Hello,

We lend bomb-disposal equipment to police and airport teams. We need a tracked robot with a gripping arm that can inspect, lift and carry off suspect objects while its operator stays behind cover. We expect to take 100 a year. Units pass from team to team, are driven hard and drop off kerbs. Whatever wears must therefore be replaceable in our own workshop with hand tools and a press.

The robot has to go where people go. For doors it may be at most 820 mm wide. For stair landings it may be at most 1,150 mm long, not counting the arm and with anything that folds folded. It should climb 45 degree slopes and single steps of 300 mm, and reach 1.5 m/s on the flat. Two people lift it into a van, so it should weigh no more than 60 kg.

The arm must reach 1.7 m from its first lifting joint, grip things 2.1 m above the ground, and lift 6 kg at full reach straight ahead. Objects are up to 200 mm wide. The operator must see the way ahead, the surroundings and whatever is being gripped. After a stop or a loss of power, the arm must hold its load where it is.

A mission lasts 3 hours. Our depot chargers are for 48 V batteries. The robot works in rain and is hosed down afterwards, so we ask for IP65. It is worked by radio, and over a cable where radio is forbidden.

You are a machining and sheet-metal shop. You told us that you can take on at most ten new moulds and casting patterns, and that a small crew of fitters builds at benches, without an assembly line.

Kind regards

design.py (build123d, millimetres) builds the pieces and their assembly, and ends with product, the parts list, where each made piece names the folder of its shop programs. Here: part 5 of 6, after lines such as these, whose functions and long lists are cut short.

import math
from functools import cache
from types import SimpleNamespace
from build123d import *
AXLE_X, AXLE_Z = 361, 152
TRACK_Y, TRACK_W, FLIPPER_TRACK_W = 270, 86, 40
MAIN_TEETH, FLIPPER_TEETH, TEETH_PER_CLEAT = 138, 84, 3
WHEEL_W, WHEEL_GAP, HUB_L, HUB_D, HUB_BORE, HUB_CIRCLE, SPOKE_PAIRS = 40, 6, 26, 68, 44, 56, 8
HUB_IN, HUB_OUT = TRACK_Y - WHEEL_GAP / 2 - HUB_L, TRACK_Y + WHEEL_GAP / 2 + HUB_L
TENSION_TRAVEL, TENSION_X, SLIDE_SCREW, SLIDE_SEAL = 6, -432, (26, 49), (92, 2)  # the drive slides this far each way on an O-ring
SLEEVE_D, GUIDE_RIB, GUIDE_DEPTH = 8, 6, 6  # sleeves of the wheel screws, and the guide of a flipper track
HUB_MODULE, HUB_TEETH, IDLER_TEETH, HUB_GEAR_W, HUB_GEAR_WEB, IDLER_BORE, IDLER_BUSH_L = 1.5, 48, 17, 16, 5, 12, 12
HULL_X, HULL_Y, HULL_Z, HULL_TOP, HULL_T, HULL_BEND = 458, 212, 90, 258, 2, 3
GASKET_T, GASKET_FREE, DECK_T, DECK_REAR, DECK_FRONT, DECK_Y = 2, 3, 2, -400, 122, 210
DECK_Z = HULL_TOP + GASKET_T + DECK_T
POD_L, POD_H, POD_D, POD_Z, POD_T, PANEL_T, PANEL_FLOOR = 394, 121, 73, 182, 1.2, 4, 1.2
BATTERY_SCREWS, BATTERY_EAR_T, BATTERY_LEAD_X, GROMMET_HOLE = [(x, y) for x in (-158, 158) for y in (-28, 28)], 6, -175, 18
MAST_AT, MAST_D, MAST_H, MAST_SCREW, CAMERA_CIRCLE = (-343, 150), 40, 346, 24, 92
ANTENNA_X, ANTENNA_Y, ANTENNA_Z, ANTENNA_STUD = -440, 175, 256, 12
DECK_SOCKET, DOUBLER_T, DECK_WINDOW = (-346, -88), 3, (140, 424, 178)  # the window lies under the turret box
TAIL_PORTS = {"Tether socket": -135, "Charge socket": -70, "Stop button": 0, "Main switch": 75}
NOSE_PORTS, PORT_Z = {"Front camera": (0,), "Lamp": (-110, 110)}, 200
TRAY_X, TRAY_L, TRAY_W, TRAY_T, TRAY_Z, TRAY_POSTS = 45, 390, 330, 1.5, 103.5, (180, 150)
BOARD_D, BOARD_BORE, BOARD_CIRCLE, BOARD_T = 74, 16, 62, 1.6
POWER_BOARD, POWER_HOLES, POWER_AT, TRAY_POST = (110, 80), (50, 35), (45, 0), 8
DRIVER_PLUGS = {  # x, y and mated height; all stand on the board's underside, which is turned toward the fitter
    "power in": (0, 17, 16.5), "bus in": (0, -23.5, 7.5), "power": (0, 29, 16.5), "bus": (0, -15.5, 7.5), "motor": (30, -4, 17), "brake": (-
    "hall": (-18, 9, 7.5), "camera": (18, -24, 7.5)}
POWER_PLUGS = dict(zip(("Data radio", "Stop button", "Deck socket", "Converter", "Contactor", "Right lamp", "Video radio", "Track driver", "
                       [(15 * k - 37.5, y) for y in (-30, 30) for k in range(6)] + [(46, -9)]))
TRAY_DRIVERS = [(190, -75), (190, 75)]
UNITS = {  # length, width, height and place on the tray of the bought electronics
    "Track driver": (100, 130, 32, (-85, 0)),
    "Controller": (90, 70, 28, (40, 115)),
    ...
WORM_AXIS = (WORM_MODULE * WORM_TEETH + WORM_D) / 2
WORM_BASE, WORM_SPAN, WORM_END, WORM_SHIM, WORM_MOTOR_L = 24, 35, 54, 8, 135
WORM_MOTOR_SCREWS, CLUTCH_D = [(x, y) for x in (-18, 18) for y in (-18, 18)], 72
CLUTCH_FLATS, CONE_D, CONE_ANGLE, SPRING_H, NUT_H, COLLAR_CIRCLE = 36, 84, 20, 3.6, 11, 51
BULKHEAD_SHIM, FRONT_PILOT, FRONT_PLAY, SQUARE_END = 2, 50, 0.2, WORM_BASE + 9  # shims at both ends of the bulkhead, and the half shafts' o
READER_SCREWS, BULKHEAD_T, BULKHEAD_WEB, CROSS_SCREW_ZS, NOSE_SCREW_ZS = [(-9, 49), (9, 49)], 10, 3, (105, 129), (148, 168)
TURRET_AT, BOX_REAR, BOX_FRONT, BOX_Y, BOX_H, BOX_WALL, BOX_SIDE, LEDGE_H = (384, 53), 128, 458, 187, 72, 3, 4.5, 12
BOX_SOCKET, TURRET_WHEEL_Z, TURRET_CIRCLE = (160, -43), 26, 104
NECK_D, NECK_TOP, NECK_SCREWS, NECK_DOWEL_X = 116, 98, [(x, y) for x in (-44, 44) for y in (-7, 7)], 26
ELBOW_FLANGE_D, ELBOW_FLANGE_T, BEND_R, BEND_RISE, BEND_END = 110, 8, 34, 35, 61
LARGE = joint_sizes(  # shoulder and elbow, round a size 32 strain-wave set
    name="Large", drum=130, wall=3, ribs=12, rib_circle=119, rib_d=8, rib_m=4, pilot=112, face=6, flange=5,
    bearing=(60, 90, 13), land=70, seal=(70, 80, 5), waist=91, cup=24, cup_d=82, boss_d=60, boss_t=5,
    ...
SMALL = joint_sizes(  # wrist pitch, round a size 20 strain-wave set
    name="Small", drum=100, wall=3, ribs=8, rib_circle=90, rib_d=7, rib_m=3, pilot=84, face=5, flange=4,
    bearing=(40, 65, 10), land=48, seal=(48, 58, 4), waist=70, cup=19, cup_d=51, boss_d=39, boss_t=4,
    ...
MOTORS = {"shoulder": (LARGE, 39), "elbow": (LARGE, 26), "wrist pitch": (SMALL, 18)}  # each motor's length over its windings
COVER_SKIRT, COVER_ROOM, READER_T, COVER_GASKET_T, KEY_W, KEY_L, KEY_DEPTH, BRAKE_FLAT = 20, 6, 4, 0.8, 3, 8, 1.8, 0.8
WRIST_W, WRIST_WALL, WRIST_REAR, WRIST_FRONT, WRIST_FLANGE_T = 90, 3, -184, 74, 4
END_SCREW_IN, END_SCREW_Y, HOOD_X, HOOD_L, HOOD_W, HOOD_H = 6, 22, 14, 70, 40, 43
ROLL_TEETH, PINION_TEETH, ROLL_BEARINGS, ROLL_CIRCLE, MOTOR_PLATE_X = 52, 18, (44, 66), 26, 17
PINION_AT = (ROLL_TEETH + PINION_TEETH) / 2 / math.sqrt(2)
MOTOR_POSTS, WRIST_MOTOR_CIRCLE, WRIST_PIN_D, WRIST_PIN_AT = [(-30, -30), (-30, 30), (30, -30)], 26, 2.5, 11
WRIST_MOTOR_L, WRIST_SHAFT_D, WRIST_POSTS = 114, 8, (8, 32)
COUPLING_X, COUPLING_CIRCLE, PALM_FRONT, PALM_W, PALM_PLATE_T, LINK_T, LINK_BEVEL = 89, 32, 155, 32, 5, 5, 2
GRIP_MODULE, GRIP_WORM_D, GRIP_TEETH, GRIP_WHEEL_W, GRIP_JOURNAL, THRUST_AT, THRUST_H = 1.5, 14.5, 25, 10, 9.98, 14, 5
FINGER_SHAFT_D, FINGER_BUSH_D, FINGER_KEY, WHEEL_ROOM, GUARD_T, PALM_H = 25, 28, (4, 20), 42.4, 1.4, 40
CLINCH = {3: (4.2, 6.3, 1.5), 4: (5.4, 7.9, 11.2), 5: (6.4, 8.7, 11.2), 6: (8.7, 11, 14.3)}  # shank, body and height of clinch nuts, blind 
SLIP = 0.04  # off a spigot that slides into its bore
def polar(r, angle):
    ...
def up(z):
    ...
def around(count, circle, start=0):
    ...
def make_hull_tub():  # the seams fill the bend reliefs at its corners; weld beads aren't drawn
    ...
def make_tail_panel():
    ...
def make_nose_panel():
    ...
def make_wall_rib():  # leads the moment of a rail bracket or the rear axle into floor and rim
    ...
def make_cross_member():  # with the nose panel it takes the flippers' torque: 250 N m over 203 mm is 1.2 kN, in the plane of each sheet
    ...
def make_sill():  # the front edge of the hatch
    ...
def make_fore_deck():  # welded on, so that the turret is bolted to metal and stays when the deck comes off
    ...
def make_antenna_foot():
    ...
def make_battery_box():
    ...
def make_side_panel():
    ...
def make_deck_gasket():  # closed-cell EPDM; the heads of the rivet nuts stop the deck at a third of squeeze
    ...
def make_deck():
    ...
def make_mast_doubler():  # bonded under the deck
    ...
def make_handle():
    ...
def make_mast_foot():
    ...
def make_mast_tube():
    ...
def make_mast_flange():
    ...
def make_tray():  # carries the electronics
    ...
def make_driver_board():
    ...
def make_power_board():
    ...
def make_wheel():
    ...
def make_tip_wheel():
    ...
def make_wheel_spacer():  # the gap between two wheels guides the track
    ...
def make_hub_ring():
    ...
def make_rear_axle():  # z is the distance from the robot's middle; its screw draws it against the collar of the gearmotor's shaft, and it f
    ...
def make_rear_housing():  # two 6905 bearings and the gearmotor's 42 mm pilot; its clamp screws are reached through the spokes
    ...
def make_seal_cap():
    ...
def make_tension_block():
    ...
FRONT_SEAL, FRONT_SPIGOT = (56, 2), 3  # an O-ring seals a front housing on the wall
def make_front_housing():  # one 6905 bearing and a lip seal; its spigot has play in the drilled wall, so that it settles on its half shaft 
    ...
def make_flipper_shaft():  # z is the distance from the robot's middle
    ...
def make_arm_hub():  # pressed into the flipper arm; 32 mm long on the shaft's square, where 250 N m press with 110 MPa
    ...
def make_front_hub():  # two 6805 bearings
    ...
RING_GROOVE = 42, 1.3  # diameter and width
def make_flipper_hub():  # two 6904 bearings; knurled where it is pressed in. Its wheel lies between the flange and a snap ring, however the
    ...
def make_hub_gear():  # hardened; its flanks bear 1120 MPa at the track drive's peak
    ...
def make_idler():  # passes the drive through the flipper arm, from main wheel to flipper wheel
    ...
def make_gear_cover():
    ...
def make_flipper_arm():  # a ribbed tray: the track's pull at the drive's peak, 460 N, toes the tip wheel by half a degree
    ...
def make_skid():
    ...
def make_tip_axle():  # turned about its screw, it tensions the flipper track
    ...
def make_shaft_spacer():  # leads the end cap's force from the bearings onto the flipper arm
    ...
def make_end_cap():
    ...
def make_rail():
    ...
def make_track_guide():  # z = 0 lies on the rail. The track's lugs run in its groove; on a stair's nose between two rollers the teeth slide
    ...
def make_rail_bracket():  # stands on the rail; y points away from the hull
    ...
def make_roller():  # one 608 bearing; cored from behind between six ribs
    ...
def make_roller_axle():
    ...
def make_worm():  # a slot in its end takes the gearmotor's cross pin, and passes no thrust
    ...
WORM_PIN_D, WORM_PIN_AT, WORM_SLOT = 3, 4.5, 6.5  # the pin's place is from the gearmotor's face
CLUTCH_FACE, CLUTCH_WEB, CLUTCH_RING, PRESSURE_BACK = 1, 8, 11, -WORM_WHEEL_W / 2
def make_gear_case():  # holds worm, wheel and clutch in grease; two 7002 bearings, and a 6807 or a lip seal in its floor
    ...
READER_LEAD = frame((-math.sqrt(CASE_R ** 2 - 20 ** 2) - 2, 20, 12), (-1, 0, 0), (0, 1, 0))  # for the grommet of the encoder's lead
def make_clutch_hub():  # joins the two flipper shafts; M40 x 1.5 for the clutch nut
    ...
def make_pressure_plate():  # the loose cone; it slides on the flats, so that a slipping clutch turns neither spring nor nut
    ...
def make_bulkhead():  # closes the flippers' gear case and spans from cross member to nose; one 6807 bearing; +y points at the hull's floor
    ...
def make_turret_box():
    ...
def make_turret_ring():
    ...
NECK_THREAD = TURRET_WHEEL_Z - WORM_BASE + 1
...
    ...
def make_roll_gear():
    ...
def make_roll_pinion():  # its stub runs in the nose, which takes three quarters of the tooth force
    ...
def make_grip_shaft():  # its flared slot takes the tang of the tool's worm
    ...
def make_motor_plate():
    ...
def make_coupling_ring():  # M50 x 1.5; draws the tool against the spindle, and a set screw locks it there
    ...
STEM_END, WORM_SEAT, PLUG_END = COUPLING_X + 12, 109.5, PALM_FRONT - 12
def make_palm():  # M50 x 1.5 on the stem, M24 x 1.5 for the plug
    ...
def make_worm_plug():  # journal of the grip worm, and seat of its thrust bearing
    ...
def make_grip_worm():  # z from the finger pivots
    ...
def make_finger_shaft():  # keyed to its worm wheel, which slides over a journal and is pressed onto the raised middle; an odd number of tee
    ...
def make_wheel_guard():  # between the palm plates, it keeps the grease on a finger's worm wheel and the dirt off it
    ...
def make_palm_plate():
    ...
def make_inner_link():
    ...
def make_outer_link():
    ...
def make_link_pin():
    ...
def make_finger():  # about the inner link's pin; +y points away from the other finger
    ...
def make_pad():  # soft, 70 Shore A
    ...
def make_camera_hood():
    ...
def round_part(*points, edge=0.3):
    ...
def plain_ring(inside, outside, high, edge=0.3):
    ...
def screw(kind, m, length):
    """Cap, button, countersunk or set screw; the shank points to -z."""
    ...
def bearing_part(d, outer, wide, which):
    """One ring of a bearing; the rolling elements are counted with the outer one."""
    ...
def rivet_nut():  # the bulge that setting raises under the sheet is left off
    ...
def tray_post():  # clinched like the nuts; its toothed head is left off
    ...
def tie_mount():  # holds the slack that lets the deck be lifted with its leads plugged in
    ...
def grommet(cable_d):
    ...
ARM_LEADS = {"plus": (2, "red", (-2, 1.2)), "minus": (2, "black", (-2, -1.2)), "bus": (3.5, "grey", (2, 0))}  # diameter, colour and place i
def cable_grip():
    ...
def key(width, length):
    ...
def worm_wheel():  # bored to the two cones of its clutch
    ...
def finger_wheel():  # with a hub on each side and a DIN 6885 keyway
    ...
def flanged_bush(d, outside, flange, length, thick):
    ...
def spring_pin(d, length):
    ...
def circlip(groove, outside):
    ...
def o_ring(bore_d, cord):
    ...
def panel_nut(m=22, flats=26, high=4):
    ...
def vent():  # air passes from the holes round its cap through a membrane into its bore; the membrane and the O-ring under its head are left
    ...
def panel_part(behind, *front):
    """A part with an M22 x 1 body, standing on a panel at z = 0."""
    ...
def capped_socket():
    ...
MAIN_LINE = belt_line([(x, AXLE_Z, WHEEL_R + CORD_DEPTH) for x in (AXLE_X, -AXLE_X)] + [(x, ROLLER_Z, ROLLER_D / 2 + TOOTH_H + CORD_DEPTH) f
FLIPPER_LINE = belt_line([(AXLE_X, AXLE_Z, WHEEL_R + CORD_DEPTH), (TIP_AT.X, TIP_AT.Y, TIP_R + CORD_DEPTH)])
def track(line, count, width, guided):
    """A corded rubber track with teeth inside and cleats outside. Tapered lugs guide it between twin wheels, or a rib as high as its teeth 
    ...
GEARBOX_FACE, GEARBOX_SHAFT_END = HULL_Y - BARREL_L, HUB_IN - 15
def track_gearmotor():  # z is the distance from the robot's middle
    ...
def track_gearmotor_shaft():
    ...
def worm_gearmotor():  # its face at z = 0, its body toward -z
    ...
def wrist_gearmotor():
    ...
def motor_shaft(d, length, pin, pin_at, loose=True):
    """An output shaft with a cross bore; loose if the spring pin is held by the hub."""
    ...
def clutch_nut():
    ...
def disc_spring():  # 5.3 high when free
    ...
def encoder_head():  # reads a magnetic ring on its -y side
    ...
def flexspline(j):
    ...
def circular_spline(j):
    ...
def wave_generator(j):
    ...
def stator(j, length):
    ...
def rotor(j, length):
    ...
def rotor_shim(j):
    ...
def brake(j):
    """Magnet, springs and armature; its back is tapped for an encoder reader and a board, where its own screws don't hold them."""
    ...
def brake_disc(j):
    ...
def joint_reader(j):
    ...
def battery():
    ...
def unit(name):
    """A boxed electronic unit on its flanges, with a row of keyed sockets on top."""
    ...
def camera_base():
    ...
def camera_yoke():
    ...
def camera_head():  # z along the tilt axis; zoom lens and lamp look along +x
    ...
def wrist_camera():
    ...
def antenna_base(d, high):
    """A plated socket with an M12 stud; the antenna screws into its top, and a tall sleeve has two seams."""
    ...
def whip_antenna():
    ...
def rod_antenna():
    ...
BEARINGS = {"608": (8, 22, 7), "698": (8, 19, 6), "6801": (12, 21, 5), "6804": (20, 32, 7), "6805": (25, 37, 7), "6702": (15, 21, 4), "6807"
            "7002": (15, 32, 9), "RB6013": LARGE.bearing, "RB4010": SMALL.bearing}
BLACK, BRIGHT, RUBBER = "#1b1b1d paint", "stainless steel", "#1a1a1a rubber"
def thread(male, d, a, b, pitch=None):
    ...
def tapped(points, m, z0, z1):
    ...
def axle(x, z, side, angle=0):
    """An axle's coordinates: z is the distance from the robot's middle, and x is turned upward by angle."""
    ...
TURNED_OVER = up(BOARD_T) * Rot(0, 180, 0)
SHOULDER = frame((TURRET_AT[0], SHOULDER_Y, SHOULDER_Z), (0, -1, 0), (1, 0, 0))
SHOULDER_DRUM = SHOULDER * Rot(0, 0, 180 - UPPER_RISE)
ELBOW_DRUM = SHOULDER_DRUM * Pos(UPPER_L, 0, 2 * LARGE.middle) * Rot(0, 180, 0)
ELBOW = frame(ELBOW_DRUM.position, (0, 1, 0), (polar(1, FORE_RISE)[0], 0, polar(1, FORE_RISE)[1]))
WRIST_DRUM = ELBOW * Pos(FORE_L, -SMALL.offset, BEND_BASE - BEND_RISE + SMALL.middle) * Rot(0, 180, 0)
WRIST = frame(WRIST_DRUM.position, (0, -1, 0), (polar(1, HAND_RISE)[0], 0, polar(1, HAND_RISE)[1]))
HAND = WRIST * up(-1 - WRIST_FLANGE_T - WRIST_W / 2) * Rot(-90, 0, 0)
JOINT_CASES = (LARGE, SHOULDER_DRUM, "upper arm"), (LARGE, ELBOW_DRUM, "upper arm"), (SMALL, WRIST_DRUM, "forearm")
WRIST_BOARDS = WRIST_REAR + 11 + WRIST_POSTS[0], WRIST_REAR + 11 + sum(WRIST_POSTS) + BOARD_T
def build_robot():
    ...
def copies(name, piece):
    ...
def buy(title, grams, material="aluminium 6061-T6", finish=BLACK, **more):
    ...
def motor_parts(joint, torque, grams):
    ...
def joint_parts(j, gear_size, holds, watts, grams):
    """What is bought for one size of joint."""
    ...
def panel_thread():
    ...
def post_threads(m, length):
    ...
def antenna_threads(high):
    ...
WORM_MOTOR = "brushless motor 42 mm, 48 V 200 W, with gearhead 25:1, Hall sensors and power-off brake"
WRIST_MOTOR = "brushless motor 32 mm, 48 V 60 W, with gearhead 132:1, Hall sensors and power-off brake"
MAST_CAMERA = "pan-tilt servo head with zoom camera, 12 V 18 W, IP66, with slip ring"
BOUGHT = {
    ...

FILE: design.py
    "Worm gearmotor": buy(WORM_MOTOR, 790),
    "Worm gearmotor shaft": buy(WORM_MOTOR, 10, "alloy steel 42CrMo4", "steel"),
    "Wrist gearmotor": buy(WRIST_MOTOR, 360, threads=tapped(around(4, WRIST_MOTOR_CIRCLE), 3, 0, -7)),
    "Wrist gearmotor shaft": buy(WRIST_MOTOR, 10, "alloy steel 42CrMo4", "steel"),
    **joint_parts(LARGE, 32, 2.5, 9, (170, 440, 280, 240, 20)),  # the brake holds 400 N m at the joint, and slips before the reducer's peak
    **joint_parts(SMALL, 20, 0.32, 5, (50, 140, 90, 75, 8)),  # it holds 51 N m
    **motor_parts("shoulder", 2.7, (500, 170)),
    **motor_parts("elbow", 1.65, (300, 105)),
    **motor_parts("wrist pitch", 0.3, (70, 25)),
    "Key": buy("parallel key DIN 6885 A 3 x 3 x 8", 0.5, "steel C45", "steel"),
    "Finger key": buy("parallel key DIN 6885 A 4 x 4 x 20", 2.4, "steel C45", "steel"),
    "Worm wheel": buy("throated worm wheel CuSn12Ni, module 2, 50 teeth, for a 25 mm worm, with its bore finished to order", 385, "phosphor bronze", "bronze"),
    "Finger wheel": buy("throated worm wheel CuSn12Ni, module 1.5, 25 teeth, for a 14.5 mm worm, bored 25 mm with keyway", 105, "phosphor bronze", "bronze"),
    "Large spring pin": buy("coiled spring pin ISO 8748 3 x 14", 0.7, "spring steel", "blackened steel"),  # shears at 30 N m, and carries 11
    "Small spring pin": buy("coiled spring pin ISO 8748 2.5 x 12", 0.4, "spring steel", "blackened steel"),  # shears at 21 N m, and carries 7
    **{f"Thrust {part}": buy("needle thrust bearing 10 x 22 x 5, with washers", grams, "bearing steel 100Cr6", "steel") for part, grams in (("washer", 2), ("cage", 7))},
    "Axle seal": buy("lip seal 30 x 40 x 5", 4, "rubber NBR", RUBBER),
    "Neck seal": buy("lip seal 35 x 47 x 7", 7, "rubber NBR", RUBBER),
    **{name: {"bought": "ORING %dx%d" % size, "material": "rubber NBR", "finish": RUBBER} for name, size in (("Slide seal", SLIDE_SEAL), ("Front seal", FRONT_SEAL))},
    "Roll seal": buy("lip seal 40 x 47 x 4", 3, "rubber NBR", RUBBER),
    "Hub seal": buy("stretch-on lip seal for a 68 mm hub in a 76.4 mm bore", 4, "rubber NBR", RUBBER),
    "Hub plug": buy("ribbed plug 38 mm", 5, "LDPE", "black plastic"),
    "Mast grommet": buy("sealing grommet for a 4 mm cable in an 18 mm hole", 2, "rubber EPDM", RUBBER),
    "Tie mount": buy("cable tie mount with a blind M4 thread", 2, "PA6", "black plastic", threads=tapped([(0, 0)], 4, 0, 7)),
    "Lead grommet": buy("sealing sleeve for a 2.5 mm cable in a 6 mm hole", 0.2, "rubber NBR", RUBBER),
    "Cable grip": buy("split sealing insert 18 mm, that grips three leads", 3, "rubber EPDM", RUBBER),
    "Circlip": buy("circlip DIN 471 25 x 1.2", 2, "spring steel", "blackened steel", flexible=True),
    "Snap ring": buy("snap ring for a 44 mm shaft, 1.2 thick", 3, "spring steel", "blackened steel", flexible=True),
    "Peel shim": buy("shim ring 26 x 32 x 8, its top millimetre in leaves of 0.05", 6, finish="aluminium"),
    "Bulkhead shim": buy("laminated shim washer 6.4 x 12 x 4 in leaves of 0.05, peeled to about 2", 0.4, finish="aluminium"),
    "Bearing spacer": buy("spacer ring 20 x 25 x 7", 3, finish="aluminium"),
    **{f"{name} sleeve": buy(f"spacer sleeve {SLEEVE_D} x 5.3 x {length}", grams, finish="aluminium") for name, length, grams in (("Long", HUB_OUT - HUB_IN, 4.4), ("Short", HUB_L, 2))},
    "Idler bush": buy("oil-filled bronze bush 8 x 12 x 12", 5, "sintered bronze", "bronze"),
    "Finger bush": buy("PTFE-lined flanged bush 25 x 28 x 6", 8, "steel DC01", "steel"),
    "Disc spring": buy("disc spring DIN 2093 B 80 x 41 x 3, 10.5 kN as fitted", 87, "spring steel", "blackened steel"),
    "Clutch nut": buy("slotted nut KMK8 with its own locking screw, M40 x 1.5", 110, "steel C45", "blackened steel", threads=[thread(False, 40, (0, 0, 0), (0, 0, NUT_H), 1.5)]),
    "Clutch encoder ring": buy("absolute magnetic encoder ring, 72 mm bore", 25, "stainless steel 430", "steel"),
    "Roll encoder ring": buy("absolute magnetic encoder ring, 39 mm bore", 11, "stainless steel 430", "steel"),
    "Encoder head": buy("magnetic encoder read head, 3.3 V", 8, "PBT-GF30", "green plastic"),
    "Worm bush": buy("flanged bronze bush 10 x 13 x 10", 6, "sintered bronze", "bronze"),
    "Battery": buy("lithium-ion battery pack 48 V 10 Ah in a sealed case, with 40 A fuse, protection board, thermistor and plug lead", 2600, "ABS V0", "#24508f plastic"),
    "Track driver": buy("two-channel brushless motor driver 48 V 2 x 25 A, CAN, with brake outputs and a safe-torque-off input", 420),
    "Controller": buy("vehicle controller and video server 12 V 8 W, with CAN and Ethernet", 180),
    "Converter": buy("DC-DC converter 48 V to 12 V, 120 W", 180, finish="aluminium"),
    "Data radio": buy("command radio 12 V 3 W", 80),
    "Video radio": buy("video transmitter 12 V 10 W", 90),
    "Fuse block": buy("fuse block 58 V with a minus bar and fuses of 60, 3 x 10 and 3 x 5 A", 80, "PBT-GF30 V0", "black plastic"),
    "Brake chopper": buy("brake chopper that clamps at 57 V, with its 6.8 ohm resistor and thermal fuse, 480 W for 5 s", 180),
    "Precharge unit": buy("pre-charge relay module 48 V with a 10 ohm resistor, 12 V control input and contactor coil output", 55, "PBT-GF30 V0", "black plastic"),
    "Contactor": buy("DC contactor 48 V 60 A, coil 12 V 2 W", 130, "PBT-GF30 V0", "black plastic"),
    "Stop button": buy("emergency stop button 22 mm, normally closed, IP65", 45, "PA6 V0", "red plastic", threads=panel_thread()),
    "Main switch": buy("rotary main switch 22 mm, 48 V 6 A, IP65", 60, "PA6 V0", "black plastic", threads=panel_thread()),
    "Battery socket": buy("keyed battery socket 22 mm, 2 poles of 40 A and a thermistor pair, IP67", 30, "PA6 V0", "black plastic", threads=panel_thread()),
    "Charge socket": buy("charging socket 22 mm, 10 A, with cap, IP67", 25, threads=panel_thread()),
    "Tether socket": buy("tether socket 22 mm, 8 poles, with cap, IP67", 25, threads=panel_thread()),
    "Accessory socket": buy("flanged accessory socket 22 mm, 12 V, with cap, IP67", 45, threads=panel_thread()),
    "Front camera": buy("bullet camera 12 V 1.5 W, IP67", 45, threads=panel_thread()),
    "Lamp": buy("LED lamp 12 V 3 W, IP67", 30, threads=panel_thread()),
    "Panel nut": buy("thin nut M22 x 1", 3, finish="aluminium", threads=[thread(False, 22, (0, 0, 0), (0, 0, 4), 1)]),
    "Vent": buy("screw-in membrane vent M12 x 1.5, 1.6 l/min at 70 mbar, IP67", 2.5, "PA6 V0", "black plastic", threads=[thread(True, 12, (0, 0, 0), (0, 0, -10), 1.5)]),
    "Vent nut": buy("lock nut M12 x 1.5", 1, "PA6 V0", "black plastic", threads=[thread(False, 12, (0, 0, 0), (0, 0, 5), 1.5)]),
    "Wrist camera": buy("block camera 12 V 1.5 W, IP67", 55, "PC", "#10151c plastic"),
    "Camera base": buy(MAST_CAMERA, 480, threads=tapped(around(4, CAMERA_CIRCLE, 45), 5, 0, 10)),
    "Camera yoke": buy(MAST_CAMERA, 420),
    "Camera head": buy(MAST_CAMERA, 400),
    "Whip antenna base": buy("N-type antenna mount with M12 stud", 45, "brass C360", "chrome", threads=antenna_threads(42)),
    "Rod antenna base": buy("N-type antenna mount with M12 stud and sleeve", 90, "brass C360", "chrome", threads=antenna_threads(122)),
    "Whip antenna": buy("whip antenna 433 MHz", 60, "stainless spring steel 301", threads=[thread(True, 10, (0, 0, 0), (0, 0, -10), 1)]),
    "Rod antenna": buy("glass-fibre rod antenna 1.4 GHz", 90, "PBT-GF30", "black plastic", threads=[thread(True, 10, (0, 0, 0), (0, 0, -10), 1)]),
    "Tray post": buy("blind clinch standoff M4 x 12", 3, "stainless steel 304", BRIGHT, threads=tapped([(0, 0)], 4, 12, 3)),
    "Rivet nut": buy("closed-end rivet nut M4 with a 2 mm spacer head", 1, finish="aluminium", threads=tapped([(0, 0)], 4, GASKET_T, -10)),
    "Clinch nut M3": {"bought": "CLINCH M3", "material": "stainless steel 304"},
    **{f"Clinch nut M{m}": buy(f"blind clinch nut M{m}", m - 1, "stainless steel 304", BRIGHT, threads=tapped([(0, 0)], m, -0.9, CLINCH[m][2] - 1.5)) for m in (4, 5, 6)},
    "Washer M6": {"bought": "ISO7089 M6", "material": "stainless steel 304"},
    **{f"Sealing ring M{m}": buy(f"sealing ring DIN 7603 A {m} x {m + 4} x 1", 0.2, "aluminium 1050-H14", "aluminium") for m in (5, 6)},
    **{f"Dowel {size}": {"bought": f"ISO2338 {size}"} for size in ("4x10", "4x16", "4x30", "6x12", "6x16", "6x30", "8x55")},
    **{f"Post M{m}x{length}": buy(f"hexagon spacer M{m} x {length}, male and female", max(1, length // 8), finish="aluminium", threads=post_threads(m, length)) for m, length in ((3, TRAY_POST), (3, LARGE.post), (3, SMALL.post), (3, WRIST_POSTS[1]), (4, 40))},
}
MADE = {  # (material, finish): pieces
    ("aluminium 5052-H32", BLACK): ["Hull tub", "Wall rib", "Cross member", "Sill", "Fore deck", "Tail panel", "Nose panel", "Battery box", "Deck", "Bracket cap", "Wrist lid"],
    ("aluminium 5052-H32", "aluminium"): ["Tray", "Mast doubler"],
    ("aluminium 6061-T6", BLACK): [
        "Antenna foot", "Side panel", "Handle", "Mast foot", "Mast tube", "Mast flange", "Rear housing", "Seal cap", "Tension block", "Front housing", "Front hub",
        "Gear cover", "Shaft spacer", "End cap", "Rail", "Rail bracket", "Turret ring", "Shoulder bracket", "Large cover", "Small cover", "Large bearing ring",
        "Small bearing ring", "Large gear housing", "Small gear housing", "Large collar", "Small collar", "Upper tube", "Forearm tube", "Wrist flange", "Wrist box", "Wrist end",
        "Wrist nose", "Coupling ring", "Palm", "Finger"],
    ("aluminium 6061-T6", "aluminium"): ["Hub ring", "Flipper hub", "Gear case", "Bulkhead", "Clutch collar", "Large motor housing", "Small motor housing", "Large conduit", "Small conduit", "Motor plate"],
    ("aluminium 7075-T6", BLACK): ["Flipper arm", "Neck", "Joint plate", "Spindle", "Palm plate", "Inner link", "Outer link"],
    ("aluminium 7075-T6", "aluminium"): ["Rear axle", "Flipper shaft", "Tip axle", "Roller axle", "Clutch hub", "Pressure plate", "Large output hub", "Small output hub", "Roll gear", "Finger shaft"],
    ("aluminium A356", BLACK): ["Turret box", "Large drum", "Small drum", "Elbow bend"],  # heat-treated to T6 by the foundry
    ("alloy steel 42CrMo4", "steel"): ["Worm", "Grip worm", "Roll pinion", "Large rotor shaft", "Small rotor shaft", "Grip shaft", "Hub gear", "Idler", "Arm hub"],
    ("stainless steel 303", BRIGHT): ["Link pin"],
    ("phosphor bronze", BLACK): ["Worm plug"],
    ("PA6", "#1d1d1f plastic"): ["Wheel", "Tip wheel"],
    ("PA12", "#222224 plastic"): ["Skid", "Wheel guard", "Camera hood"],
    ("acetal (POM)", "#202022 plastic"): ["Roller", "Wheel spacer"],
    ("HDPE", "#1d1d1f plastic"): ["Track guide"],  # of the ultra-high molecular weight grade
    ("TPU", "#f5b511 plastic"): ["Pad"],
    ("foam", RUBBER): ["Deck gasket"],
    ("rubber EPDM", RUBBER): ["Large cover gasket", "Small cover gasket"],
    ("FR4", "green plastic"): ["Driver board", "Power board"],
}
MADE_THREADS = {
    "Clutch hub": [thread(True, 40, (0, 0, -WORM_BASE), (0, 0, PRESSURE_BACK - 1), 1.5)],
    "Neck": [thread(True, 40, (0, 0, NECK_THREAD), (0, 0, TURRET_WHEEL_Z + PRESSURE_BACK - 1), 1.5)],
    "Coupling ring": [thread(False, 50, (0, 0, COUPLING_X - 1), (0, 0, COUPLING_X + 11), 1.5)],
    "Palm": [thread(True, 50, (0, 0, COUPLING_X), (0, 0, STEM_END - 2.5), 1.5), thread(False, 24, (0, 0, PALM_FRONT), (0, 0, PLUG_END), 1.5)],
    "Worm plug": [thread(True, 24, (0, 0, PLUG_END + 3), (0, 0, PALM_FRONT - 2.5), 1.5)],
}

def cable(d, colour, *legs):
    """A cable by the corners of its legs, each (body, place, points); every bend has a radius of 3.2 diameters."""
    way = [(body, (place * Pos(*p)).position) for body, place, points in legs for p in points]
    heading = [(b - a).normalized() for (_, a), (_, b) in zip(way, way[1:])]
    through = [[way[0][0], list(way[0][1]), list(heading[0])]]
    for (body, corner), u, v in zip(way[1:], heading, heading[1:]):
        back = 3.2 * d * math.tan(math.radians(u.get_angle(v)) / 2)
        through += [[body, list(corner + step * k), list(step)] for step, k in (((u, -back), (v, back)) if back > 0.2 else ((v, 0),))]
    return {"d": d, "finish": f"{colour} rubber", "through": through + [[way[-1][0], list(way[-1][1]), list(heading[-1])]]}


def plug(name, above=5, across=0):
    """A point over a socket of a driver board, in the board's coordinates."""
    x, y, _ = DRIVER_PLUGS[name]
    return (x, y + across, -above) if name == "motor" else (x + across, y, -above)


def out_of(name, d, across=0):
    """Out of a socket: a lead runs straight until it has left its plug."""
    return [plug(name, across=across), plug(name, DRIVER_PLUGS[name][2] + 3.2 * d, across)]

def arm_plug(lead, inlet=False):
    """The same for one of the three leads that run through the arm."""
    return out_of(("bus" if lead == "bus" else "power") + " in" * inlet, ARM_LEADS[lead][0], {"plus": 2, "minus": -2}.get(lead, 0))


def hull_cables():
    def socket(name, row, along=0):
        _, width, high, (x, y) = UNITS[name]
        return x + along, y + 0.3 * row * width, TRAY_Z + high + 6

    def board(name):
        return POWER_AT[0] + POWER_PLUGS[name][0], POWER_AT[1] + POWER_PLUGS[name][1], TRAY_Z + TRAY_POST + BOARD_T + 5

    def driver(k, name, across=0):
        return tuple((Pos(*TRAY_DRIVERS[k], TRAY_Z + TRAY_POST) * TURNED_OVER * Pos(*plug(name, across=across))).position)

    def lead(d, colour, z, start, end, *via):
        """Across the hull at height z. An end is a socket, met from above, or a list of corners."""
        first, last = (p if isinstance(p, list) else [p, (*p[:2], z)] for p in (start, end))
        return cable(d, colour, ("hull", Location(), first + [(*p, z) for p in via] + last[::-1]))

    def port(end, y, behind, z):
        return [(end * (HULL_X - behind), y, PORT_Z), (end * (HULL_X - behind - 30), y, PORT_Z), (end * (HULL_X - behind - 90), y, z)]

    def above(point, z):
        return [point, (*point[:2], z)]

    tail = lambda name, z, dy=0: port(-1, TAIL_PORTS[name] + dy, 34 if name in ("Stop button", "Main switch") else 22, z)
    wheel_z, motor_end, (gland_x, gland_y, gland_z) = DECK_Z + TURRET_WHEEL_Z, WORM_END + WORM_MOTOR_L, READER_LEAD.position
    to_head = [(-14, READER_SCREWS[0][1], 18), (-30, 41, 15), (-45, gland_y, gland_z), (gland_x - 30, gland_y, gland_z)]
    flipper_head, turret_head = ([tuple((place * Pos(*p)).position) for p in to_head] for place in (axle(AXLE_X, AXLE_Z, 1), Pos(*TURRET_AT, wheel_z)))
    leads = [
        lead(4.5, "red", 222, socket("Fuse block", 0, -5), socket("Contactor", 1, -4)),
        lead(3, "red", 210, socket("Fuse block", 1, 8), tail("Main switch", 210), (-200, -40)),
        lead(4.5, "red", 198, socket("Contactor", -1, -4), socket("Track driver", 0, 15)),
        lead(4.5, "black", 188, socket("Fuse block", 0, 0), socket("Track driver", 0, 6)),
        lead(2.5, "red", 204, socket("Fuse block", 1, 4), socket("Brake chopper", 0, 6)),
        lead(2.5, "black", 200, socket("Fuse block", 0, 10), socket("Brake chopper", 0, -6)),
        lead(2.5, "red", 172, socket("Fuse block", -1, 0), socket("Precharge unit", 0, -10), (105, -100)),
        lead(2.5, "red", 208, socket("Precharge unit", 0, 10), socket("Contactor", -1, 1)),
        lead(4, "red", 178, socket("Fuse block", -1, -8), tail("Charge socket", 196), (-170, -70)),
        lead(4, "red", 166, socket("Fuse block", 1, -6), driver(0, "power in"), (110, -60)),
        lead(4, "red", 184, driver(0, "power"), driver(1, "power in"), (215, 20)),
        lead(3.5, "grey", 190, socket("Controller", 1, 6), driver(0, "bus in", 2), (110, -80)),
        lead(2.5, "yellow", 146, board("Bus"), driver(0, "bus in", -3)),
        lead(3.5, "grey", 176, driver(0, "bus"), driver(1, "bus in"), (200, 0)),
        lead(4.5, "red", 192, socket("Contactor", -1, 6), socket("Fuse block", 0, 7), (120, -62)),
        lead(4, "red", 160, socket("Fuse block", -1, 8), socket("Converter", -1, 8)),
        lead(4, "orange", 168, socket("Converter", 1, -8), board("Converter")),
        lead(3, "orange", 182, board("Contactor"), socket("Precharge unit", 1, -10)),
        lead(3, "orange", 200, socket("Precharge unit", 1, 0), socket("Contactor", 0)),
        lead(3, "yellow", 180, board("Stop button"), tail("Stop button", 180)),
        lead(3, "yellow", 152, board("Watchdog"), socket("Controller", -1, -16)),
        lead(4, "orange", 158, board("Controller"), socket("Controller", -1, 0)),
        lead(3, "orange", 156, board("Track driver"), socket("Track driver", 1, 18)),
        lead(3, "grey", 164, socket("Controller", 0, -18), socket("Track driver", 1, 6)),
        lead(4, "blue", 204, socket("Controller", 1, -18), tail("Tether socket", 204), (-30, 60), (-200, -135)),
        lead(4, "blue", 216, socket("Controller", 1, -8), above((*MAST_AT, DECK_Z + MAST_H), 216)),
        lead(3, "blue", 228, socket("Controller", 1, 18), port(1, 0, 30, PORT_Z)[:1] + [(418, 0, PORT_Z), (418, -50, PORT_Z), (380, -70, 228)], (110, -70)),
        lead(3, "orange", 234, board("Deck socket"), above((*DECK_SOCKET, DECK_Z - 22), 226)),
        lead(3, "orange", 226, board("Turret socket"), [(*BOX_SOCKET, DECK_Z + BOX_H - 22), (*BOX_SOCKET, DECK_Z + 22), (178, BOX_SOCKET[1], DECK_Z + 6), (178, BOX_SOCKET[1], 226)], (120, -30)),
        lead(2.5, "grey", 158, driver(0, "encoder"), flipper_head + [(*flipper_head[-1][:2], 158)]),
        lead(2.5, "grey", 215, driver(1, "encoder"), turret_head + [(*turret_head[-1][:2], 215)])]
    for name, d, colour, aside in (("motor", 3.5, "black", 0), ("brake", 2, "yellow", -8), ("hall", 2.5, "grey", 8)):
        x, z = AXLE_X - motor_end, AXLE_Z + WORM_AXIS + aside
        leads.append(lead(d, colour, 176 + aside, driver(0, name), [(x, 0, z), (x - 24, 0, z), (x - 24, -40, z - 10)]))
        x, y = TURRET_AT[0] - motor_end, TURRET_AT[1] - WORM_AXIS + aside
        leads.append(lead(d, colour, 196 + aside, driver(1, name), [(x, y, wheel_z), (x - 22, y, wheel_z), (x - 22, 44 + aside, wheel_z - 10), (x - 22, 48 + aside, 230)]))
    for k, (side, name, radio) in enumerate(((-1, "Right", "Data radio"), (1, "Left", "Video radio"))):
        for colour, pole in (("red", 1), ("black", -1)):
            z = POD_Z + 3 * pole
            leads += [cable(4.5, colour, ("hull", Location(), [(-150, side * (HULL_Y + 45), z), (BATTERY_LEAD_X, side * (HULL_Y + 45), z), (BATTERY_LEAD_X, side * (HULL_Y + 14), z)])),
                      lead(4.5, colour, z, [(BATTERY_LEAD_X, side * (HULL_Y - 22), z), (BATTERY_LEAD_X, side * 160, z)], socket("Fuse block", side, 3 * pole), (-20, side * 85))]
        motor = lambda z: [(175 - AXLE_X, side * (GEARBOX_FACE - 78), AXLE_Z + z), (215 - AXLE_X, side * (GEARBOX_FACE - 78), AXLE_Z + z), (245 - AXLE_X, side * 85, 170 + z)]
        leads += [
            lead(7, "black", 170, socket("Track driver", side, -15), motor(0)),
            lead(4, "grey", 180, socket("Track driver", side, -5), motor(10)),
            lead(3, "orange", 150, board(radio), socket(radio, -side, 10)),
            lead(3, "blue", 172, socket("Controller", 0, -8 + 8 * k), socket(radio, 0, 10)),
            lead(3, "black", 222, socket(radio, side, -10), above((ANTENNA_X, side * ANTENNA_Y, ANTENNA_Z - ANTENNA_STUD), 222)),
            lead(3, "orange", 208, board(f"{name} lamp"), port(1, NOSE_PORTS["Lamp"][k], 20, 208), (130, side * 110))]
    return leads, {"plus": socket("Fuse block", 1, -10), "minus": socket("Fuse block", 0, -10), "bus": driver(1, "bus")}


def arm_cables(sources):
    roll, leads = HAND * ROLL, []
    wrist_boards = [roll * up(z) * TURNED_OVER for z in WRIST_BOARDS]

    def in_drum(j, points):
        """From the coordinates of a joint's board to those of its drum."""
        return [tuple((up(j.board) * TURNED_OVER * Pos(*p)).position) for p in points]

    def from_conduit(j, name):
        """Out of the conduit, and in a free loop under the cover over to its socket."""
        (x, y), way = ARM_LEADS[name][2], in_drum(j, arm_plug(name, True))
        return [(x, y, j.back - 20), (x, y, way[1][2])] + way[::-1]

    def to_tube(j, name):
        """From its socket over the board's edge, down the drum's wall and into the tube."""
        way, (x, y) = in_drum(j, arm_plug(name)), ARM_LEADS[name][2]
        top, level, wall = way[1][2], j.middle + 1.5 * (x + y), 51 if j is LARGE else 39
        down = {"plus": (-15, wall), "minus": (-12, wall + 1.5), "bus": (-16 if j is LARGE else -20, wall - 2.5)}[name]
        return way + [(20, -2, top)] * (name == "bus") + [(*down, top), (*down, level + 9), (j.socket, j.offset, level), (j.socket + j.spigot, j.offset, level)]

    for k, (name, (d, colour, (x, y))) in enumerate(ARM_LEADS.items()):
        start, z, neck = sources[name], 240 + 3.5 * k, (TURRET_AT[0] + 2 * x, TURRET_AT[1] + 2 * y)
        turned = lambda place, other: tuple((place.inverse() * other * Pos(x, y)).position)[:2]
        leads += [
            cable(d, colour, ("hull", Location(), [start, (*start[:2], z), (280, 80 + 3 * k, z), (*neck, z - 10)]), ("turret", Pos(*neck), [(0, 0, DECK_Z + NECK_TOP + 20)]),
                  ("turret", SHOULDER, [(*turned(SHOULDER, SHOULDER_DRUM), PLATE_BACK - 16)]), ("upper arm", SHOULDER_DRUM, from_conduit(LARGE, name))),
            cable(d, colour, ("upper arm", SHOULDER_DRUM, to_tube(LARGE, name)), ("upper arm", ELBOW_DRUM, to_tube(LARGE, name)[::-1])),
            cable(d, colour, ("upper arm", ELBOW_DRUM, from_conduit(LARGE, name)[::-1]),
                  ("forearm", ELBOW, [(*turned(ELBOW, ELBOW_DRUM), BEND_BASE + 4), (17, x + y, BEND_BASE - BEND_RISE + 4), (BEND_END, x + y, BEND_BASE - BEND_RISE)]),
                  ("forearm", WRIST_DRUM, to_tube(SMALL, name)[::-1])),
            cable(d, colour, ("forearm", WRIST_DRUM, from_conduit(SMALL, name)[::-1]), ("wrist box", WRIST, [(*turned(WRIST, WRIST_DRUM), -27), (-85, x + y, -27)]),
                  ("wrist box", wrist_boards[1], arm_plug(name, True)[::-1]))]
        first, second = arm_plug(name), arm_plug(name, True)
        leads.append(cable(d, colour, ("wrist box", wrist_boards[1], first + [(x, y + 9 * (name == "bus"), first[1][2])]), ("wrist box", wrist_boards[0], [(x, y, second[1][2]), *second[::-1]])))
    for j, case, body in JOINT_CASES:
        for k, (x, y) in enumerate(around(3, 1.9)):
            way = in_drum(j, out_of("motor", 1.6, 3.5 * (1 - k)))
            edge = (x - 40, y - 14)
            leads.append(cable(1.6, "black", (body, case, way + [(*edge, way[1][2]), (*edge, j.back + 7), (x - j.lead_r, y, j.back + 7), (x - j.lead_r, y, j.rear_wall - 1)])))
        for name, colour, angle, r, z in (("brake", "yellow", -68, j.brake_d / 2, j.back + 8), ("encoder", "grey", -16, j.reader_d / 2 + 1, j.brake_top + 2)):
            way, edge = in_drum(j, out_of(name, 1.5)), polar(40.5, angle)
            leads.append(cable(1.5, colour, (body, case, way + [(*edge, way[1][2]), (*edge, z), (*polar(r, angle), z)])))
    motor_end, corner = MOTOR_PLATE_X - WRIST_MOTOR_L, WRIST_W / 2 - 12

    def past_board(name, d, x, y):
        """Through a corner of the box to a socket of the rear board."""
        way = out_of(name, d)
        return ("wrist box", wrist_boards[0], [(-x * corner, y * corner, way[1][2] - 30), (-x * corner, y * corner, way[1][2]), *way[::-1]])

    for name, d, colour, aside in (("motor", 2, "black", 0), ("brake", 1.5, "yellow", -4), ("hall", 2, "grey", 4)):
        leads += [cable(d, colour, ("wrist box", roll, [(aside, 0, motor_end), (aside, 0, motor_end - 8)]), ("wrist box", wrist_boards[1], out_of(name, d)[::-1])),
                  cable(d, colour, ("wrist box", roll, [(PINION_AT + aside, PINION_AT, motor_end), (PINION_AT + aside, PINION_AT, motor_end - 8)]), past_board(name, d, 1 - aside / 60, 1 + aside / 60))]
    top, bottom = (("wrist box", HAND * wrist_wall(k, HOOD_X - 24), [(0, 0, 0), (0, 0, -14), (-92, 0, -14)]) for k in (0, 2))
    leads += [cable(2, "grey", ("wrist box", roll, [(-34, -14, MOTOR_PLATE_X + 12), (-39.5, -22, MOTOR_PLATE_X + 10), (-39.5, -22, 0), (0, -corner, -60)]), past_board("encoder", 2, 1, -1)),
              cable(2.5, "blue", top, ("wrist box", wrist_boards[1], out_of("camera", 2.5)[::-1])),
              cable(2.5, "blue", bottom, past_board("camera", 2.5, -1, -1))]
    return leads


def harness():
    leads, sources = hull_cables()
    return leads + arm_cables(sources)


if __name__ == "__main__":
    order, drive_wheels = build_robot()
    assembly = Compound(children=[
        *copies("Hull tub", make_hull_tub()),  # Hull tub
        *copies("Wall rib", make_wall_rib()),  # Wall rib
        *copies("Cross member", make_cross_member()),  # Cross member
        *copies("Sill", make_sill()),  # Sill
        *copies("Tail panel", make_tail_panel()),  # Tail panel
        *copies("Nose panel", make_nose_panel()),  # Nose panel
        *copies("Antenna foot", make_antenna_foot()),  # Antenna foot
        *copies("Battery box", make_battery_box()),  # Battery box
        *copies("Fore deck", make_fore_deck()),  # Fore deck
        *copies("Side panel", make_side_panel()),  # Side panel
        *copies("Tray", make_tray()),  # Tray
        *copies("Power board", make_power_board()),  # Power board
        *copies("Driver board", make_driver_board()),  # Driver board
        *copies("Bulkhead", make_bulkhead()),  # Bulkhead
        *copies("Clutch hub", make_clutch_hub()),  # Clutch hub
        *copies("Pressure plate", make_pressure_plate()),  # Pressure plate
        *copies("Gear case", make_gear_case()),  # Gear case
        *copies("Worm", make_worm()),  # Worm
        *copies("Rear housing", make_rear_housing()),  # Rear housing
        *copies("Tension block", make_tension_block()),  # Tension block
        *copies("Seal cap", make_seal_cap()),  # Seal cap
        *copies("Rear axle", make_rear_axle()),  # Rear axle
        *copies("End cap", make_end_cap()),  # End cap
        *copies("Wheel", make_wheel()),  # Wheel
        *copies("Wheel spacer", make_wheel_spacer()),  # Wheel spacer
        *copies("Hub ring", make_hub_ring()),  # Hub ring
        *copies("Front housing", make_front_housing()),  # Front housing
        *copies("Flipper shaft", make_flipper_shaft()),  # Flipper shaft
        *copies("Front hub", make_front_hub()),  # Front hub
        *copies("Hub gear", make_hub_gear()),  # Hub gear
        *copies("Rail", make_rail()),  # Rail
        *copies("Rail bracket", make_rail_bracket()),  # Rail bracket
        *copies("Track guide", make_track_guide()),  # Track guide
        *copies("Roller axle", make_roller_axle()),  # Roller axle
        *copies("Roller", make_roller()),  # Roller
        *copies("Flipper arm", make_flipper_arm()),  # Flipper arm
        *copies("Arm hub", make_arm_hub()),  # Arm hub
        *copies("Tip axle", make_tip_axle()),  # Tip axle
        *copies("Skid", make_skid()),  # Skid
        *copies("Gear cover", make_gear_cover()),  # Gear cover
        *copies("Idler", make_idler()),  # Idler
        *copies("Shaft spacer", make_shaft_spacer()),  # Shaft spacer
        *copies("Flipper hub", make_flipper_hub()),  # Flipper hub
        *copies("Tip wheel", make_tip_wheel()),  # Tip wheel
        *copies("Deck", make_deck()),  # Deck
        *copies("Mast doubler", make_mast_doubler()),  # Mast doubler
        *copies("Handle", make_handle()),  # Handle
        *copies("Deck gasket", make_deck_gasket()),  # Deck gasket
        *copies("Mast foot", make_mast_foot()),  # Mast foot
        *copies("Mast tube", make_mast_tube()),  # Mast tube
        *copies("Mast flange", make_mast_flange()),  # Mast flange
        *copies("Turret box", make_turret_box()),  # Turret box
        *copies("Turret ring", make_turret_ring()),  # Turret ring
        *copies("Neck", make_neck()),  # Neck
        *copies("Shoulder bracket", make_shoulder_bracket()),  # Shoulder bracket
        *copies("Clutch collar", make_clutch_collar()),  # Clutch collar
        *copies("Large gear housing", make_large_gear_housing()),  # Large gear housing
        *copies("Large output hub", make_large_output_hub()),  # Large output hub
        *copies("Large conduit", make_large_conduit()),  # Large conduit
        *copies("Large rotor shaft", make_large_rotor_shaft()),  # Large rotor shaft
        *copies("Large motor housing", make_large_motor_housing()),  # Large motor housing
        *copies("Large drum", make_large_drum()),  # Large drum
        *copies("Large bearing ring", make_large_bearing_ring()),  # Large bearing ring
        *copies("Large cover gasket", make_large_cover_gasket()),  # Large cover gasket
        *copies("Large cover", make_large_cover()),  # Large cover
        *copies("Joint plate", make_joint_plate()),  # Joint plate
        *copies("Small gear housing", make_small_gear_housing()),  # Small gear housing
        *copies("Small output hub", make_small_output_hub()),  # Small output hub
        *copies("Small conduit", make_small_conduit()),  # Small conduit
        *copies("Small rotor shaft", make_small_rotor_shaft()),  # Small rotor shaft
        *copies("Small motor housing", make_small_motor_housing()),  # Small motor housing
        *copies("Small drum", make_small_drum()),  # Small drum
        *copies("Small bearing ring", make_small_bearing_ring()),  # Small bearing ring
        *copies("Small cover gasket", make_small_cover_gasket()),  # Small cover gasket
        *copies("Small cover", make_small_cover()),  # Small cover
        *copies("Wrist flange", make_wrist_flange()),  # Wrist flange
        *copies("Upper tube", make_upper_tube()),  # Upper tube
        *copies("Large collar", make_large_collar()),  # Large collar
        *copies("Bracket cap", make_bracket_cap()),  # Bracket cap
        *copies("Elbow bend", make_elbow_bend()),  # Elbow bend
        *copies("Forearm tube", make_forearm_tube()),  # Forearm tube
        *copies("Small collar", make_small_collar()),  # Small collar
        *copies("Wrist box", make_wrist_box()),  # Wrist box
        *copies("Wrist nose", make_wrist_nose()),  # Wrist nose
        *copies("Spindle", make_spindle()),  # Spindle
        *copies("Coupling ring", make_coupling_ring()),  # Coupling ring
        *copies("Roll gear", make_roll_gear()),  # Roll gear
        *copies("Motor plate", make_motor_plate()),  # Motor plate
        *copies("Roll pinion", make_roll_pinion()),  # Roll pinion
        *copies("Grip shaft", make_grip_shaft()),  # Grip shaft
        *copies("Wrist end", make_wrist_end()),  # Wrist end
        *copies("Camera hood", make_camera_hood()),  # Camera hood
        *copies("Wrist lid", make_wrist_lid()),  # Wrist lid
        *copies("Palm", make_palm()),  # Palm
        *copies("Grip worm", make_grip_worm()),  # Grip worm
        *copies("Worm plug", make_worm_plug()),  # Worm plug
        *copies("Finger shaft", make_finger_shaft()),  # Finger shaft
        *copies("Wheel guard", make_wheel_guard()),  # Wheel guard
        *copies("Outer link", make_outer_link()),  # Outer link
        *copies("Palm plate", make_palm_plate()),  # Palm plate
        *copies("Finger", make_finger()),  # Finger
        *copies("Pad", make_pad()),  # Pad
        *copies("Link pin", make_link_pin()),  # Link pin
        *copies("Inner link", make_inner_link()),  # Inner link
        *copies("Rivet nut", rivet_nut()),  # Rivet nut
        *copies("Tray post", tray_post()),  # Tray post
        *copies("Tether socket", panel_part(22, (30, 0), (30, 3), (24, 3), (24, 7), (30, 7), (30, 20), (0, 20))),  # Tether socket
        *copies("Panel nut", panel_nut()),  # Panel nut
        *copies("Charge socket", panel_part(22, (28, 0), (28, 3), (24, 3), (24, 7), (28, 7), (28, 18), (0, 18))),  # Charge socket
        *copies("Stop button", panel_part(34, (30, 0), (30, 10), (20, 10), (20, 16), (40, 16), (40, 24), (30, 28), (0, 28))),  # Stop button
        *copies("Main switch", panel_part(34, (34, 0), (34, 5), (24, 7), (22, 22), (0, 22))),  # Main switch
        *copies("Vent", vent()),  # Vent
        *copies("Vent nut", panel_nut(12, 17, 5)),  # Vent nut
        *copies("Front camera", panel_part(30, (32, 0), (32, 14), (24, 14), (22, 10), (0, 10))),  # Front camera
        *copies("Lamp", panel_part(20, (36, 0), (38, 12), (32, 12), (30, 9), (0, 9))),  # Lamp
        *copies("Battery socket", panel_part(22, (28, 0), (28, 3), (24, 3), (24, 14), (0, 14))),  # Battery socket
        *copies("Battery", battery()),  # Battery
        *copies("Track driver", unit("Track driver")),  # Track driver
        *copies("Controller", unit("Controller")),  # Controller
        *copies("Converter", unit("Converter")),  # Converter
        *copies("Data radio", unit("Data radio")),  # Data radio
        *copies("Video radio", unit("Video radio")),  # Video radio
        *copies("Fuse block", unit("Fuse block")),  # Fuse block
        *copies("Contactor", unit("Contactor")),  # Contactor
        *copies("Brake chopper", unit("Brake chopper")),  # Brake chopper
        *copies("Precharge unit", unit("Precharge unit")),  # Precharge unit
        *copies("Encoder head", encoder_head()),  # Encoder head
        *copies("Clutch encoder ring", plain_ring(CLUTCH_D + 0.06, 80, 5)),  # Clutch encoder ring
        *copies("Worm wheel", worm_wheel()),  # Worm wheel
        *copies("Disc spring", disc_spring()),  # Disc spring
        *copies("Clutch nut", clutch_nut()),  # Clutch nut
        *copies("Neck seal", plain_ring(35, 47, 7)),  # Neck seal
        *copies("Lead grommet", plain_ring(2.5, 6.8, 6)),  # Lead grommet
        *copies("Peel shim", plain_ring(26, 32 - SLIP, WORM_SHIM, edge=0)),  # Peel shim
        *copies("Bulkhead shim", plain_ring(6.4, 12, BULKHEAD_SHIM, edge=0)),  # Bulkhead shim
        *copies("Worm gearmotor", worm_gearmotor()),  # Worm gearmotor
        *copies("Worm gearmotor shaft", motor_shaft(8, 20, WORM_PIN_D, WORM_PIN_AT, loose=False)),  # Worm gearmotor shaft
        *copies("Large spring pin", spring_pin(WORM_PIN_D, 14)),  # Large spring pin
        *copies("Sealing ring M6", plain_ring(6.2, 10, 1, edge=0)),  # Sealing ring M6
        *copies("Washer M6", plain_ring(6.4, 12, 1.6, edge=0)),  # Washer M6
        *copies("Sealing ring M5", plain_ring(5.2, 9, 1, edge=0)),  # Sealing ring M5
        *copies("Track gearmotor", track_gearmotor()),  # Track gearmotor
        *copies("Track gearmotor shaft", track_gearmotor_shaft()),  # Track gearmotor shaft
        *copies("Axle seal", plain_ring(30, 40, 5)),  # Axle seal
        *copies("Slide seal", o_ring(*SLIDE_SEAL)),  # Slide seal
        *copies("Front seal", o_ring(*FRONT_SEAL)),  # Front seal
        *copies("Long sleeve", plain_ring(5.3, SLEEVE_D, HUB_OUT - HUB_IN)),  # Long sleeve
        *copies("Short sleeve", plain_ring(5.3, SLEEVE_D, HUB_L)),  # Short sleeve
        *copies("Idler bush", plain_ring(8.06, IDLER_BORE + 0.04, IDLER_BUSH_L)),  # Idler bush
        *copies("Bearing spacer", plain_ring(20.1, 25, 7)),  # Bearing spacer
        *copies("Snap ring", circlip(RING_GROOVE[0], 46)),  # Snap ring
        *copies("Hub plug", round_part((34, -12), (38.06, -12), (38.06, 0), (30, 1.5), (0, 1.5), (0, -0.5), (34, -2))),  # Hub plug
        *copies("Circlip", circlip(23.9, 28.4)),  # Circlip
        *copies("Hub seal", plain_ring(0.98 * HUB_D, 76.4, 3.5)),  # Hub seal
        *copies("Main track", track(MAIN_LINE, MAIN_TEETH, TRACK_W, True)),  # Main track
        *copies("Flipper track", track(FLIPPER_LINE, FLIPPER_TEETH, FLIPPER_TRACK_W, False)),  # Flipper track
        *copies("Mast grommet", grommet(4)),  # Mast grommet
        *copies("Tie mount", tie_mount()),  # Tie mount
        *copies("Accessory socket", capped_socket()),  # Accessory socket
        *copies("Camera base", camera_base()),  # Camera base
        *copies("Camera yoke", camera_yoke()),  # Camera yoke
        *copies("Camera head", camera_head()),  # Camera head
        *copies("Whip antenna base", antenna_base(20, 42)),  # Whip antenna base
        *copies("Whip antenna", whip_antenna()),  # Whip antenna
        *copies("Rod antenna base", antenna_base(26, 122)),  # Rod antenna base
        *copies("Rod antenna", rod_antenna()),  # Rod antenna
        *copies("Large seal", plain_ring(*LARGE.seal)),  # Large seal
        *copies("Cable grip", cable_grip()),  # Cable grip
        *copies("Large flexspline", flexspline(LARGE)),  # Large flexspline
        *copies("Large circular spline", circular_spline(LARGE)),  # Large circular spline
        *copies("Key", key(KEY_W, KEY_L)),  # Key
        *copies("Large wave generator", wave_generator(LARGE)),  # Large wave generator
        *copies("Shoulder rotor", rotor(*MOTORS["shoulder"])),  # Shoulder rotor
        *copies("Shoulder stator", stator(*MOTORS["shoulder"])),  # Shoulder stator
        *copies("Large rotor shim", rotor_shim(LARGE)),  # Large rotor shim
        *copies("Large brake", brake(LARGE)),  # Large brake
        *copies("Large brake disc", brake_disc(LARGE)),  # Large brake disc
        *copies("Large rotor encoder ring", plain_ring(LARGE.rotor_bearing[0] + 0.06, LARGE.rotor_bearing[0] + 9, 1.7)),  # Large rotor encoder ring
        *copies("Large output encoder ring", plain_ring(LARGE.conduit[0] + 0.09, LARGE.rotor_bearing[0] + 9, 2.4)),  # Large output encoder ring
        *copies("Large encoder reader", joint_reader(LARGE)),  # Large encoder reader
        *copies("Large cable bush", plain_ring(9, 20.1, 10)),  # Large cable bush
        *copies("Elbow rotor", rotor(*MOTORS["elbow"])),  # Elbow rotor
        *copies("Elbow stator", stator(*MOTORS["elbow"])),  # Elbow stator
        *copies("Small flexspline", flexspline(SMALL)),  # Small flexspline
        *copies("Small circular spline", circular_spline(SMALL)),  # Small circular spline
        *copies("Small wave generator", wave_generator(SMALL)),  # Small wave generator
        *copies("Wrist pitch rotor", rotor(*MOTORS["wrist pitch"])),  # Wrist pitch rotor
        *copies("Wrist pitch stator", stator(*MOTORS["wrist pitch"])),  # Wrist pitch stator
        *copies("Small rotor shim", rotor_shim(SMALL)),  # Small rotor shim
        *copies("Small brake", brake(SMALL)),  # Small brake
        *copies("Small brake disc", brake_disc(SMALL)),  # Small brake disc
        *copies("Small rotor encoder ring", plain_ring(SMALL.rotor_bearing[0] + 0.06, SMALL.rotor_bearing[0] + 9, 1.7)),  # Small rotor encoder ring
        *copies("Small output encoder ring", plain_ring(SMALL.conduit[0] + 0.09, SMALL.rotor_bearing[0] + 9, 2.4)),  # Small output encoder ring
        *copies("Small encoder reader", joint_reader(SMALL)),  # Small encoder reader
        *copies("Small seal", plain_ring(*SMALL.seal)),  # Small seal
        *copies("Small cable bush", plain_ring(8.5, 10.1, 11.8, edge=0)),  # Small cable bush
        *copies("Roll seal", plain_ring(40, 47, 4)),  # Roll seal
        *copies("Roll encoder ring", plain_ring(39.06, 46, 4)),  # Roll encoder ring
        *copies("Wrist gearmotor", wrist_gearmotor()),  # Wrist gearmotor

        *copies("Wrist gearmotor shaft", motor_shaft(WRIST_SHAFT_D, 20, WRIST_PIN_D, WRIST_PIN_AT)),  # Wrist gearmotor shaft
        *copies("Small spring pin", spring_pin(WRIST_PIN_D, 12)),  # Small spring pin
        *copies("Wrist camera", wrist_camera()),  # Wrist camera
        *copies("Worm bush", flanged_bush(10.03, 13, 16, 8.5, 1.5)),  # Worm bush
        *copies("Finger key", key(*FINGER_KEY)),  # Finger key
        *copies("Finger wheel", finger_wheel()),  # Finger wheel
        *copies("Finger bush", flanged_bush(FINGER_SHAFT_D + 0.03, FINGER_BUSH_D + 0.04, 35, PALM_PLATE_T, 1)),  # Finger bush
        *copies("Thrust washer", plain_ring(10, 22, 1, edge=0)),  # Thrust washer
        *copies("Thrust cage", plain_ring(10.1, 22, THRUST_H - 1)),  # Thrust cage
        *copies("Bearing 608 inner", bearing_part(*BEARINGS["608"], "inner")),  # Bearing 608 inner
        *copies("Bearing 608 outer", bearing_part(*BEARINGS["608"], "outer")),  # Bearing 608 outer
        *copies("Bearing 6702 inner", bearing_part(*BEARINGS["6702"], "inner")),  # Bearing 6702 inner
        *copies("Bearing 6702 outer", bearing_part(*BEARINGS["6702"], "outer")),  # Bearing 6702 outer
        *copies("Bearing 6801 inner", bearing_part(*BEARINGS["6801"], "inner")),  # Bearing 6801 inner
        *copies("Bearing 6801 outer", bearing_part(*BEARINGS["6801"], "outer")),  # Bearing 6801 outer
        *copies("Bearing 6804 inner", bearing_part(*BEARINGS["6804"], "inner")),  # Bearing 6804 inner
        *copies("Bearing 6804 outer", bearing_part(*BEARINGS["6804"], "outer")),  # Bearing 6804 outer
        *copies("Bearing 6805 inner", bearing_part(*BEARINGS["6805"], "inner")),  # Bearing 6805 inner
        *copies("Bearing 6805 outer", bearing_part(*BEARINGS["6805"], "outer")),  # Bearing 6805 outer
        *copies("Bearing 6807 inner", bearing_part(*BEARINGS["6807"], "inner")),  # Bearing 6807 inner
        *copies("Bearing 6807 outer", bearing_part(*BEARINGS["6807"], "outer")),  # Bearing 6807 outer
        *copies("Bearing 6904 inner", bearing_part(*BEARINGS["6904"], "inner")),  # Bearing 6904 inner
        *copies("Bearing 6904 outer", bearing_part(*BEARINGS["6904"], "outer")),  # Bearing 6904 outer
        *copies("Bearing 6905 inner", bearing_part(*BEARINGS["6905"], "inner")),  # Bearing 6905 inner
        *copies("Bearing 6905 outer", bearing_part(*BEARINGS["6905"], "outer")),  # Bearing 6905 outer
        *copies("Bearing 698 inner", bearing_part(*BEARINGS["698"], "inner")),  # Bearing 698 inner
        *copies("Bearing 698 outer", bearing_part(*BEARINGS["698"], "outer")),  # Bearing 698 outer
        *copies("Bearing 7002 inner", bearing_part(*BEARINGS["7002"], "inner")),  # Bearing 7002 inner
        *copies("Bearing 7002 outer", bearing_part(*BEARINGS["7002"], "outer")),  # Bearing 7002 outer
        *copies("Bearing RB4010 inner", bearing_part(*BEARINGS["RB4010"], "inner")),  # Bearing RB4010 inner
        *copies("Bearing RB4010 outer", bearing_part(*BEARINGS["RB4010"], "outer")),  # Bearing RB4010 outer
        *copies("Bearing RB6013 inner", bearing_part(*BEARINGS["RB6013"], "inner")),  # Bearing RB6013 inner
        *copies("Bearing RB6013 outer", bearing_part(*BEARINGS["RB6013"], "outer")),  # Bearing RB6013 outer
        *copies("Bright button screw M5x10", screw("Button", 5, 10)),  # Bright button screw M5x10
        *copies("Bright cap screw M5x16", screw("Cap", 5, 16)),  # Bright cap screw M5x16
        *copies("Bright cap screw M6x25", screw("Cap", 6, 25)),  # Bright cap screw M6x25
        *copies("Button screw M3x6", screw("Button", 3, 6)),  # Button screw M3x6
        *copies("Button screw M3x8", screw("Button", 3, 8)),  # Button screw M3x8
        *copies("Button screw M4x8", screw("Button", 4, 8)),  # Button screw M4x8
        *copies("Button screw M4x10", screw("Button", 4, 10)),  # Button screw M4x10
        *copies("Button screw M4x12", screw("Button", 4, 12)),  # Button screw M4x12
        *copies("Button screw M5x10", screw("Button", 5, 10)),  # Button screw M5x10
        *copies("Button screw M5x12", screw("Button", 5, 12)),  # Button screw M5x12
        *copies("Button screw M5x35", screw("Button", 5, 35)),  # Button screw M5x35
        *copies("Button screw M6x16", screw("Button", 6, 16)),  # Button screw M6x16
        *copies("Cap screw M3x10", screw("Cap", 3, 10)),  # Cap screw M3x10
        *copies("Cap screw M3x12", screw("Cap", 3, 12)),  # Cap screw M3x12
        *copies("Cap screw M3x25", screw("Cap", 3, 25)),  # Cap screw M3x25
        *copies("Cap screw M3x30", screw("Cap", 3, 30)),  # Cap screw M3x30
        *copies("Cap screw M4x12", screw("Cap", 4, 12)),  # Cap screw M4x12
        *copies("Cap screw M4x14", screw("Cap", 4, 14)),  # Cap screw M4x14
        *copies("Cap screw M4x16", screw("Cap", 4, 16)),  # Cap screw M4x16
        *copies("Cap screw M4x25", screw("Cap", 4, 25)),  # Cap screw M4x25
        *copies("Cap screw M4x30", screw("Cap", 4, 30)),  # Cap screw M4x30
        *copies("Cap screw M4x35", screw("Cap", 4, 35)),  # Cap screw M4x35
        *copies("Cap screw M4x45", screw("Cap", 4, 45)),  # Cap screw M4x45
        *copies("Cap screw M5x14", screw("Cap", 5, 14)),  # Cap screw M5x14
        *copies("Cap screw M5x20", screw("Cap", 5, 20)),  # Cap screw M5x20
        *copies("Cap screw M5x30", screw("Cap", 5, 30)),  # Cap screw M5x30
        *copies("Cap screw M5x40", screw("Cap", 5, 40)),  # Cap screw M5x40
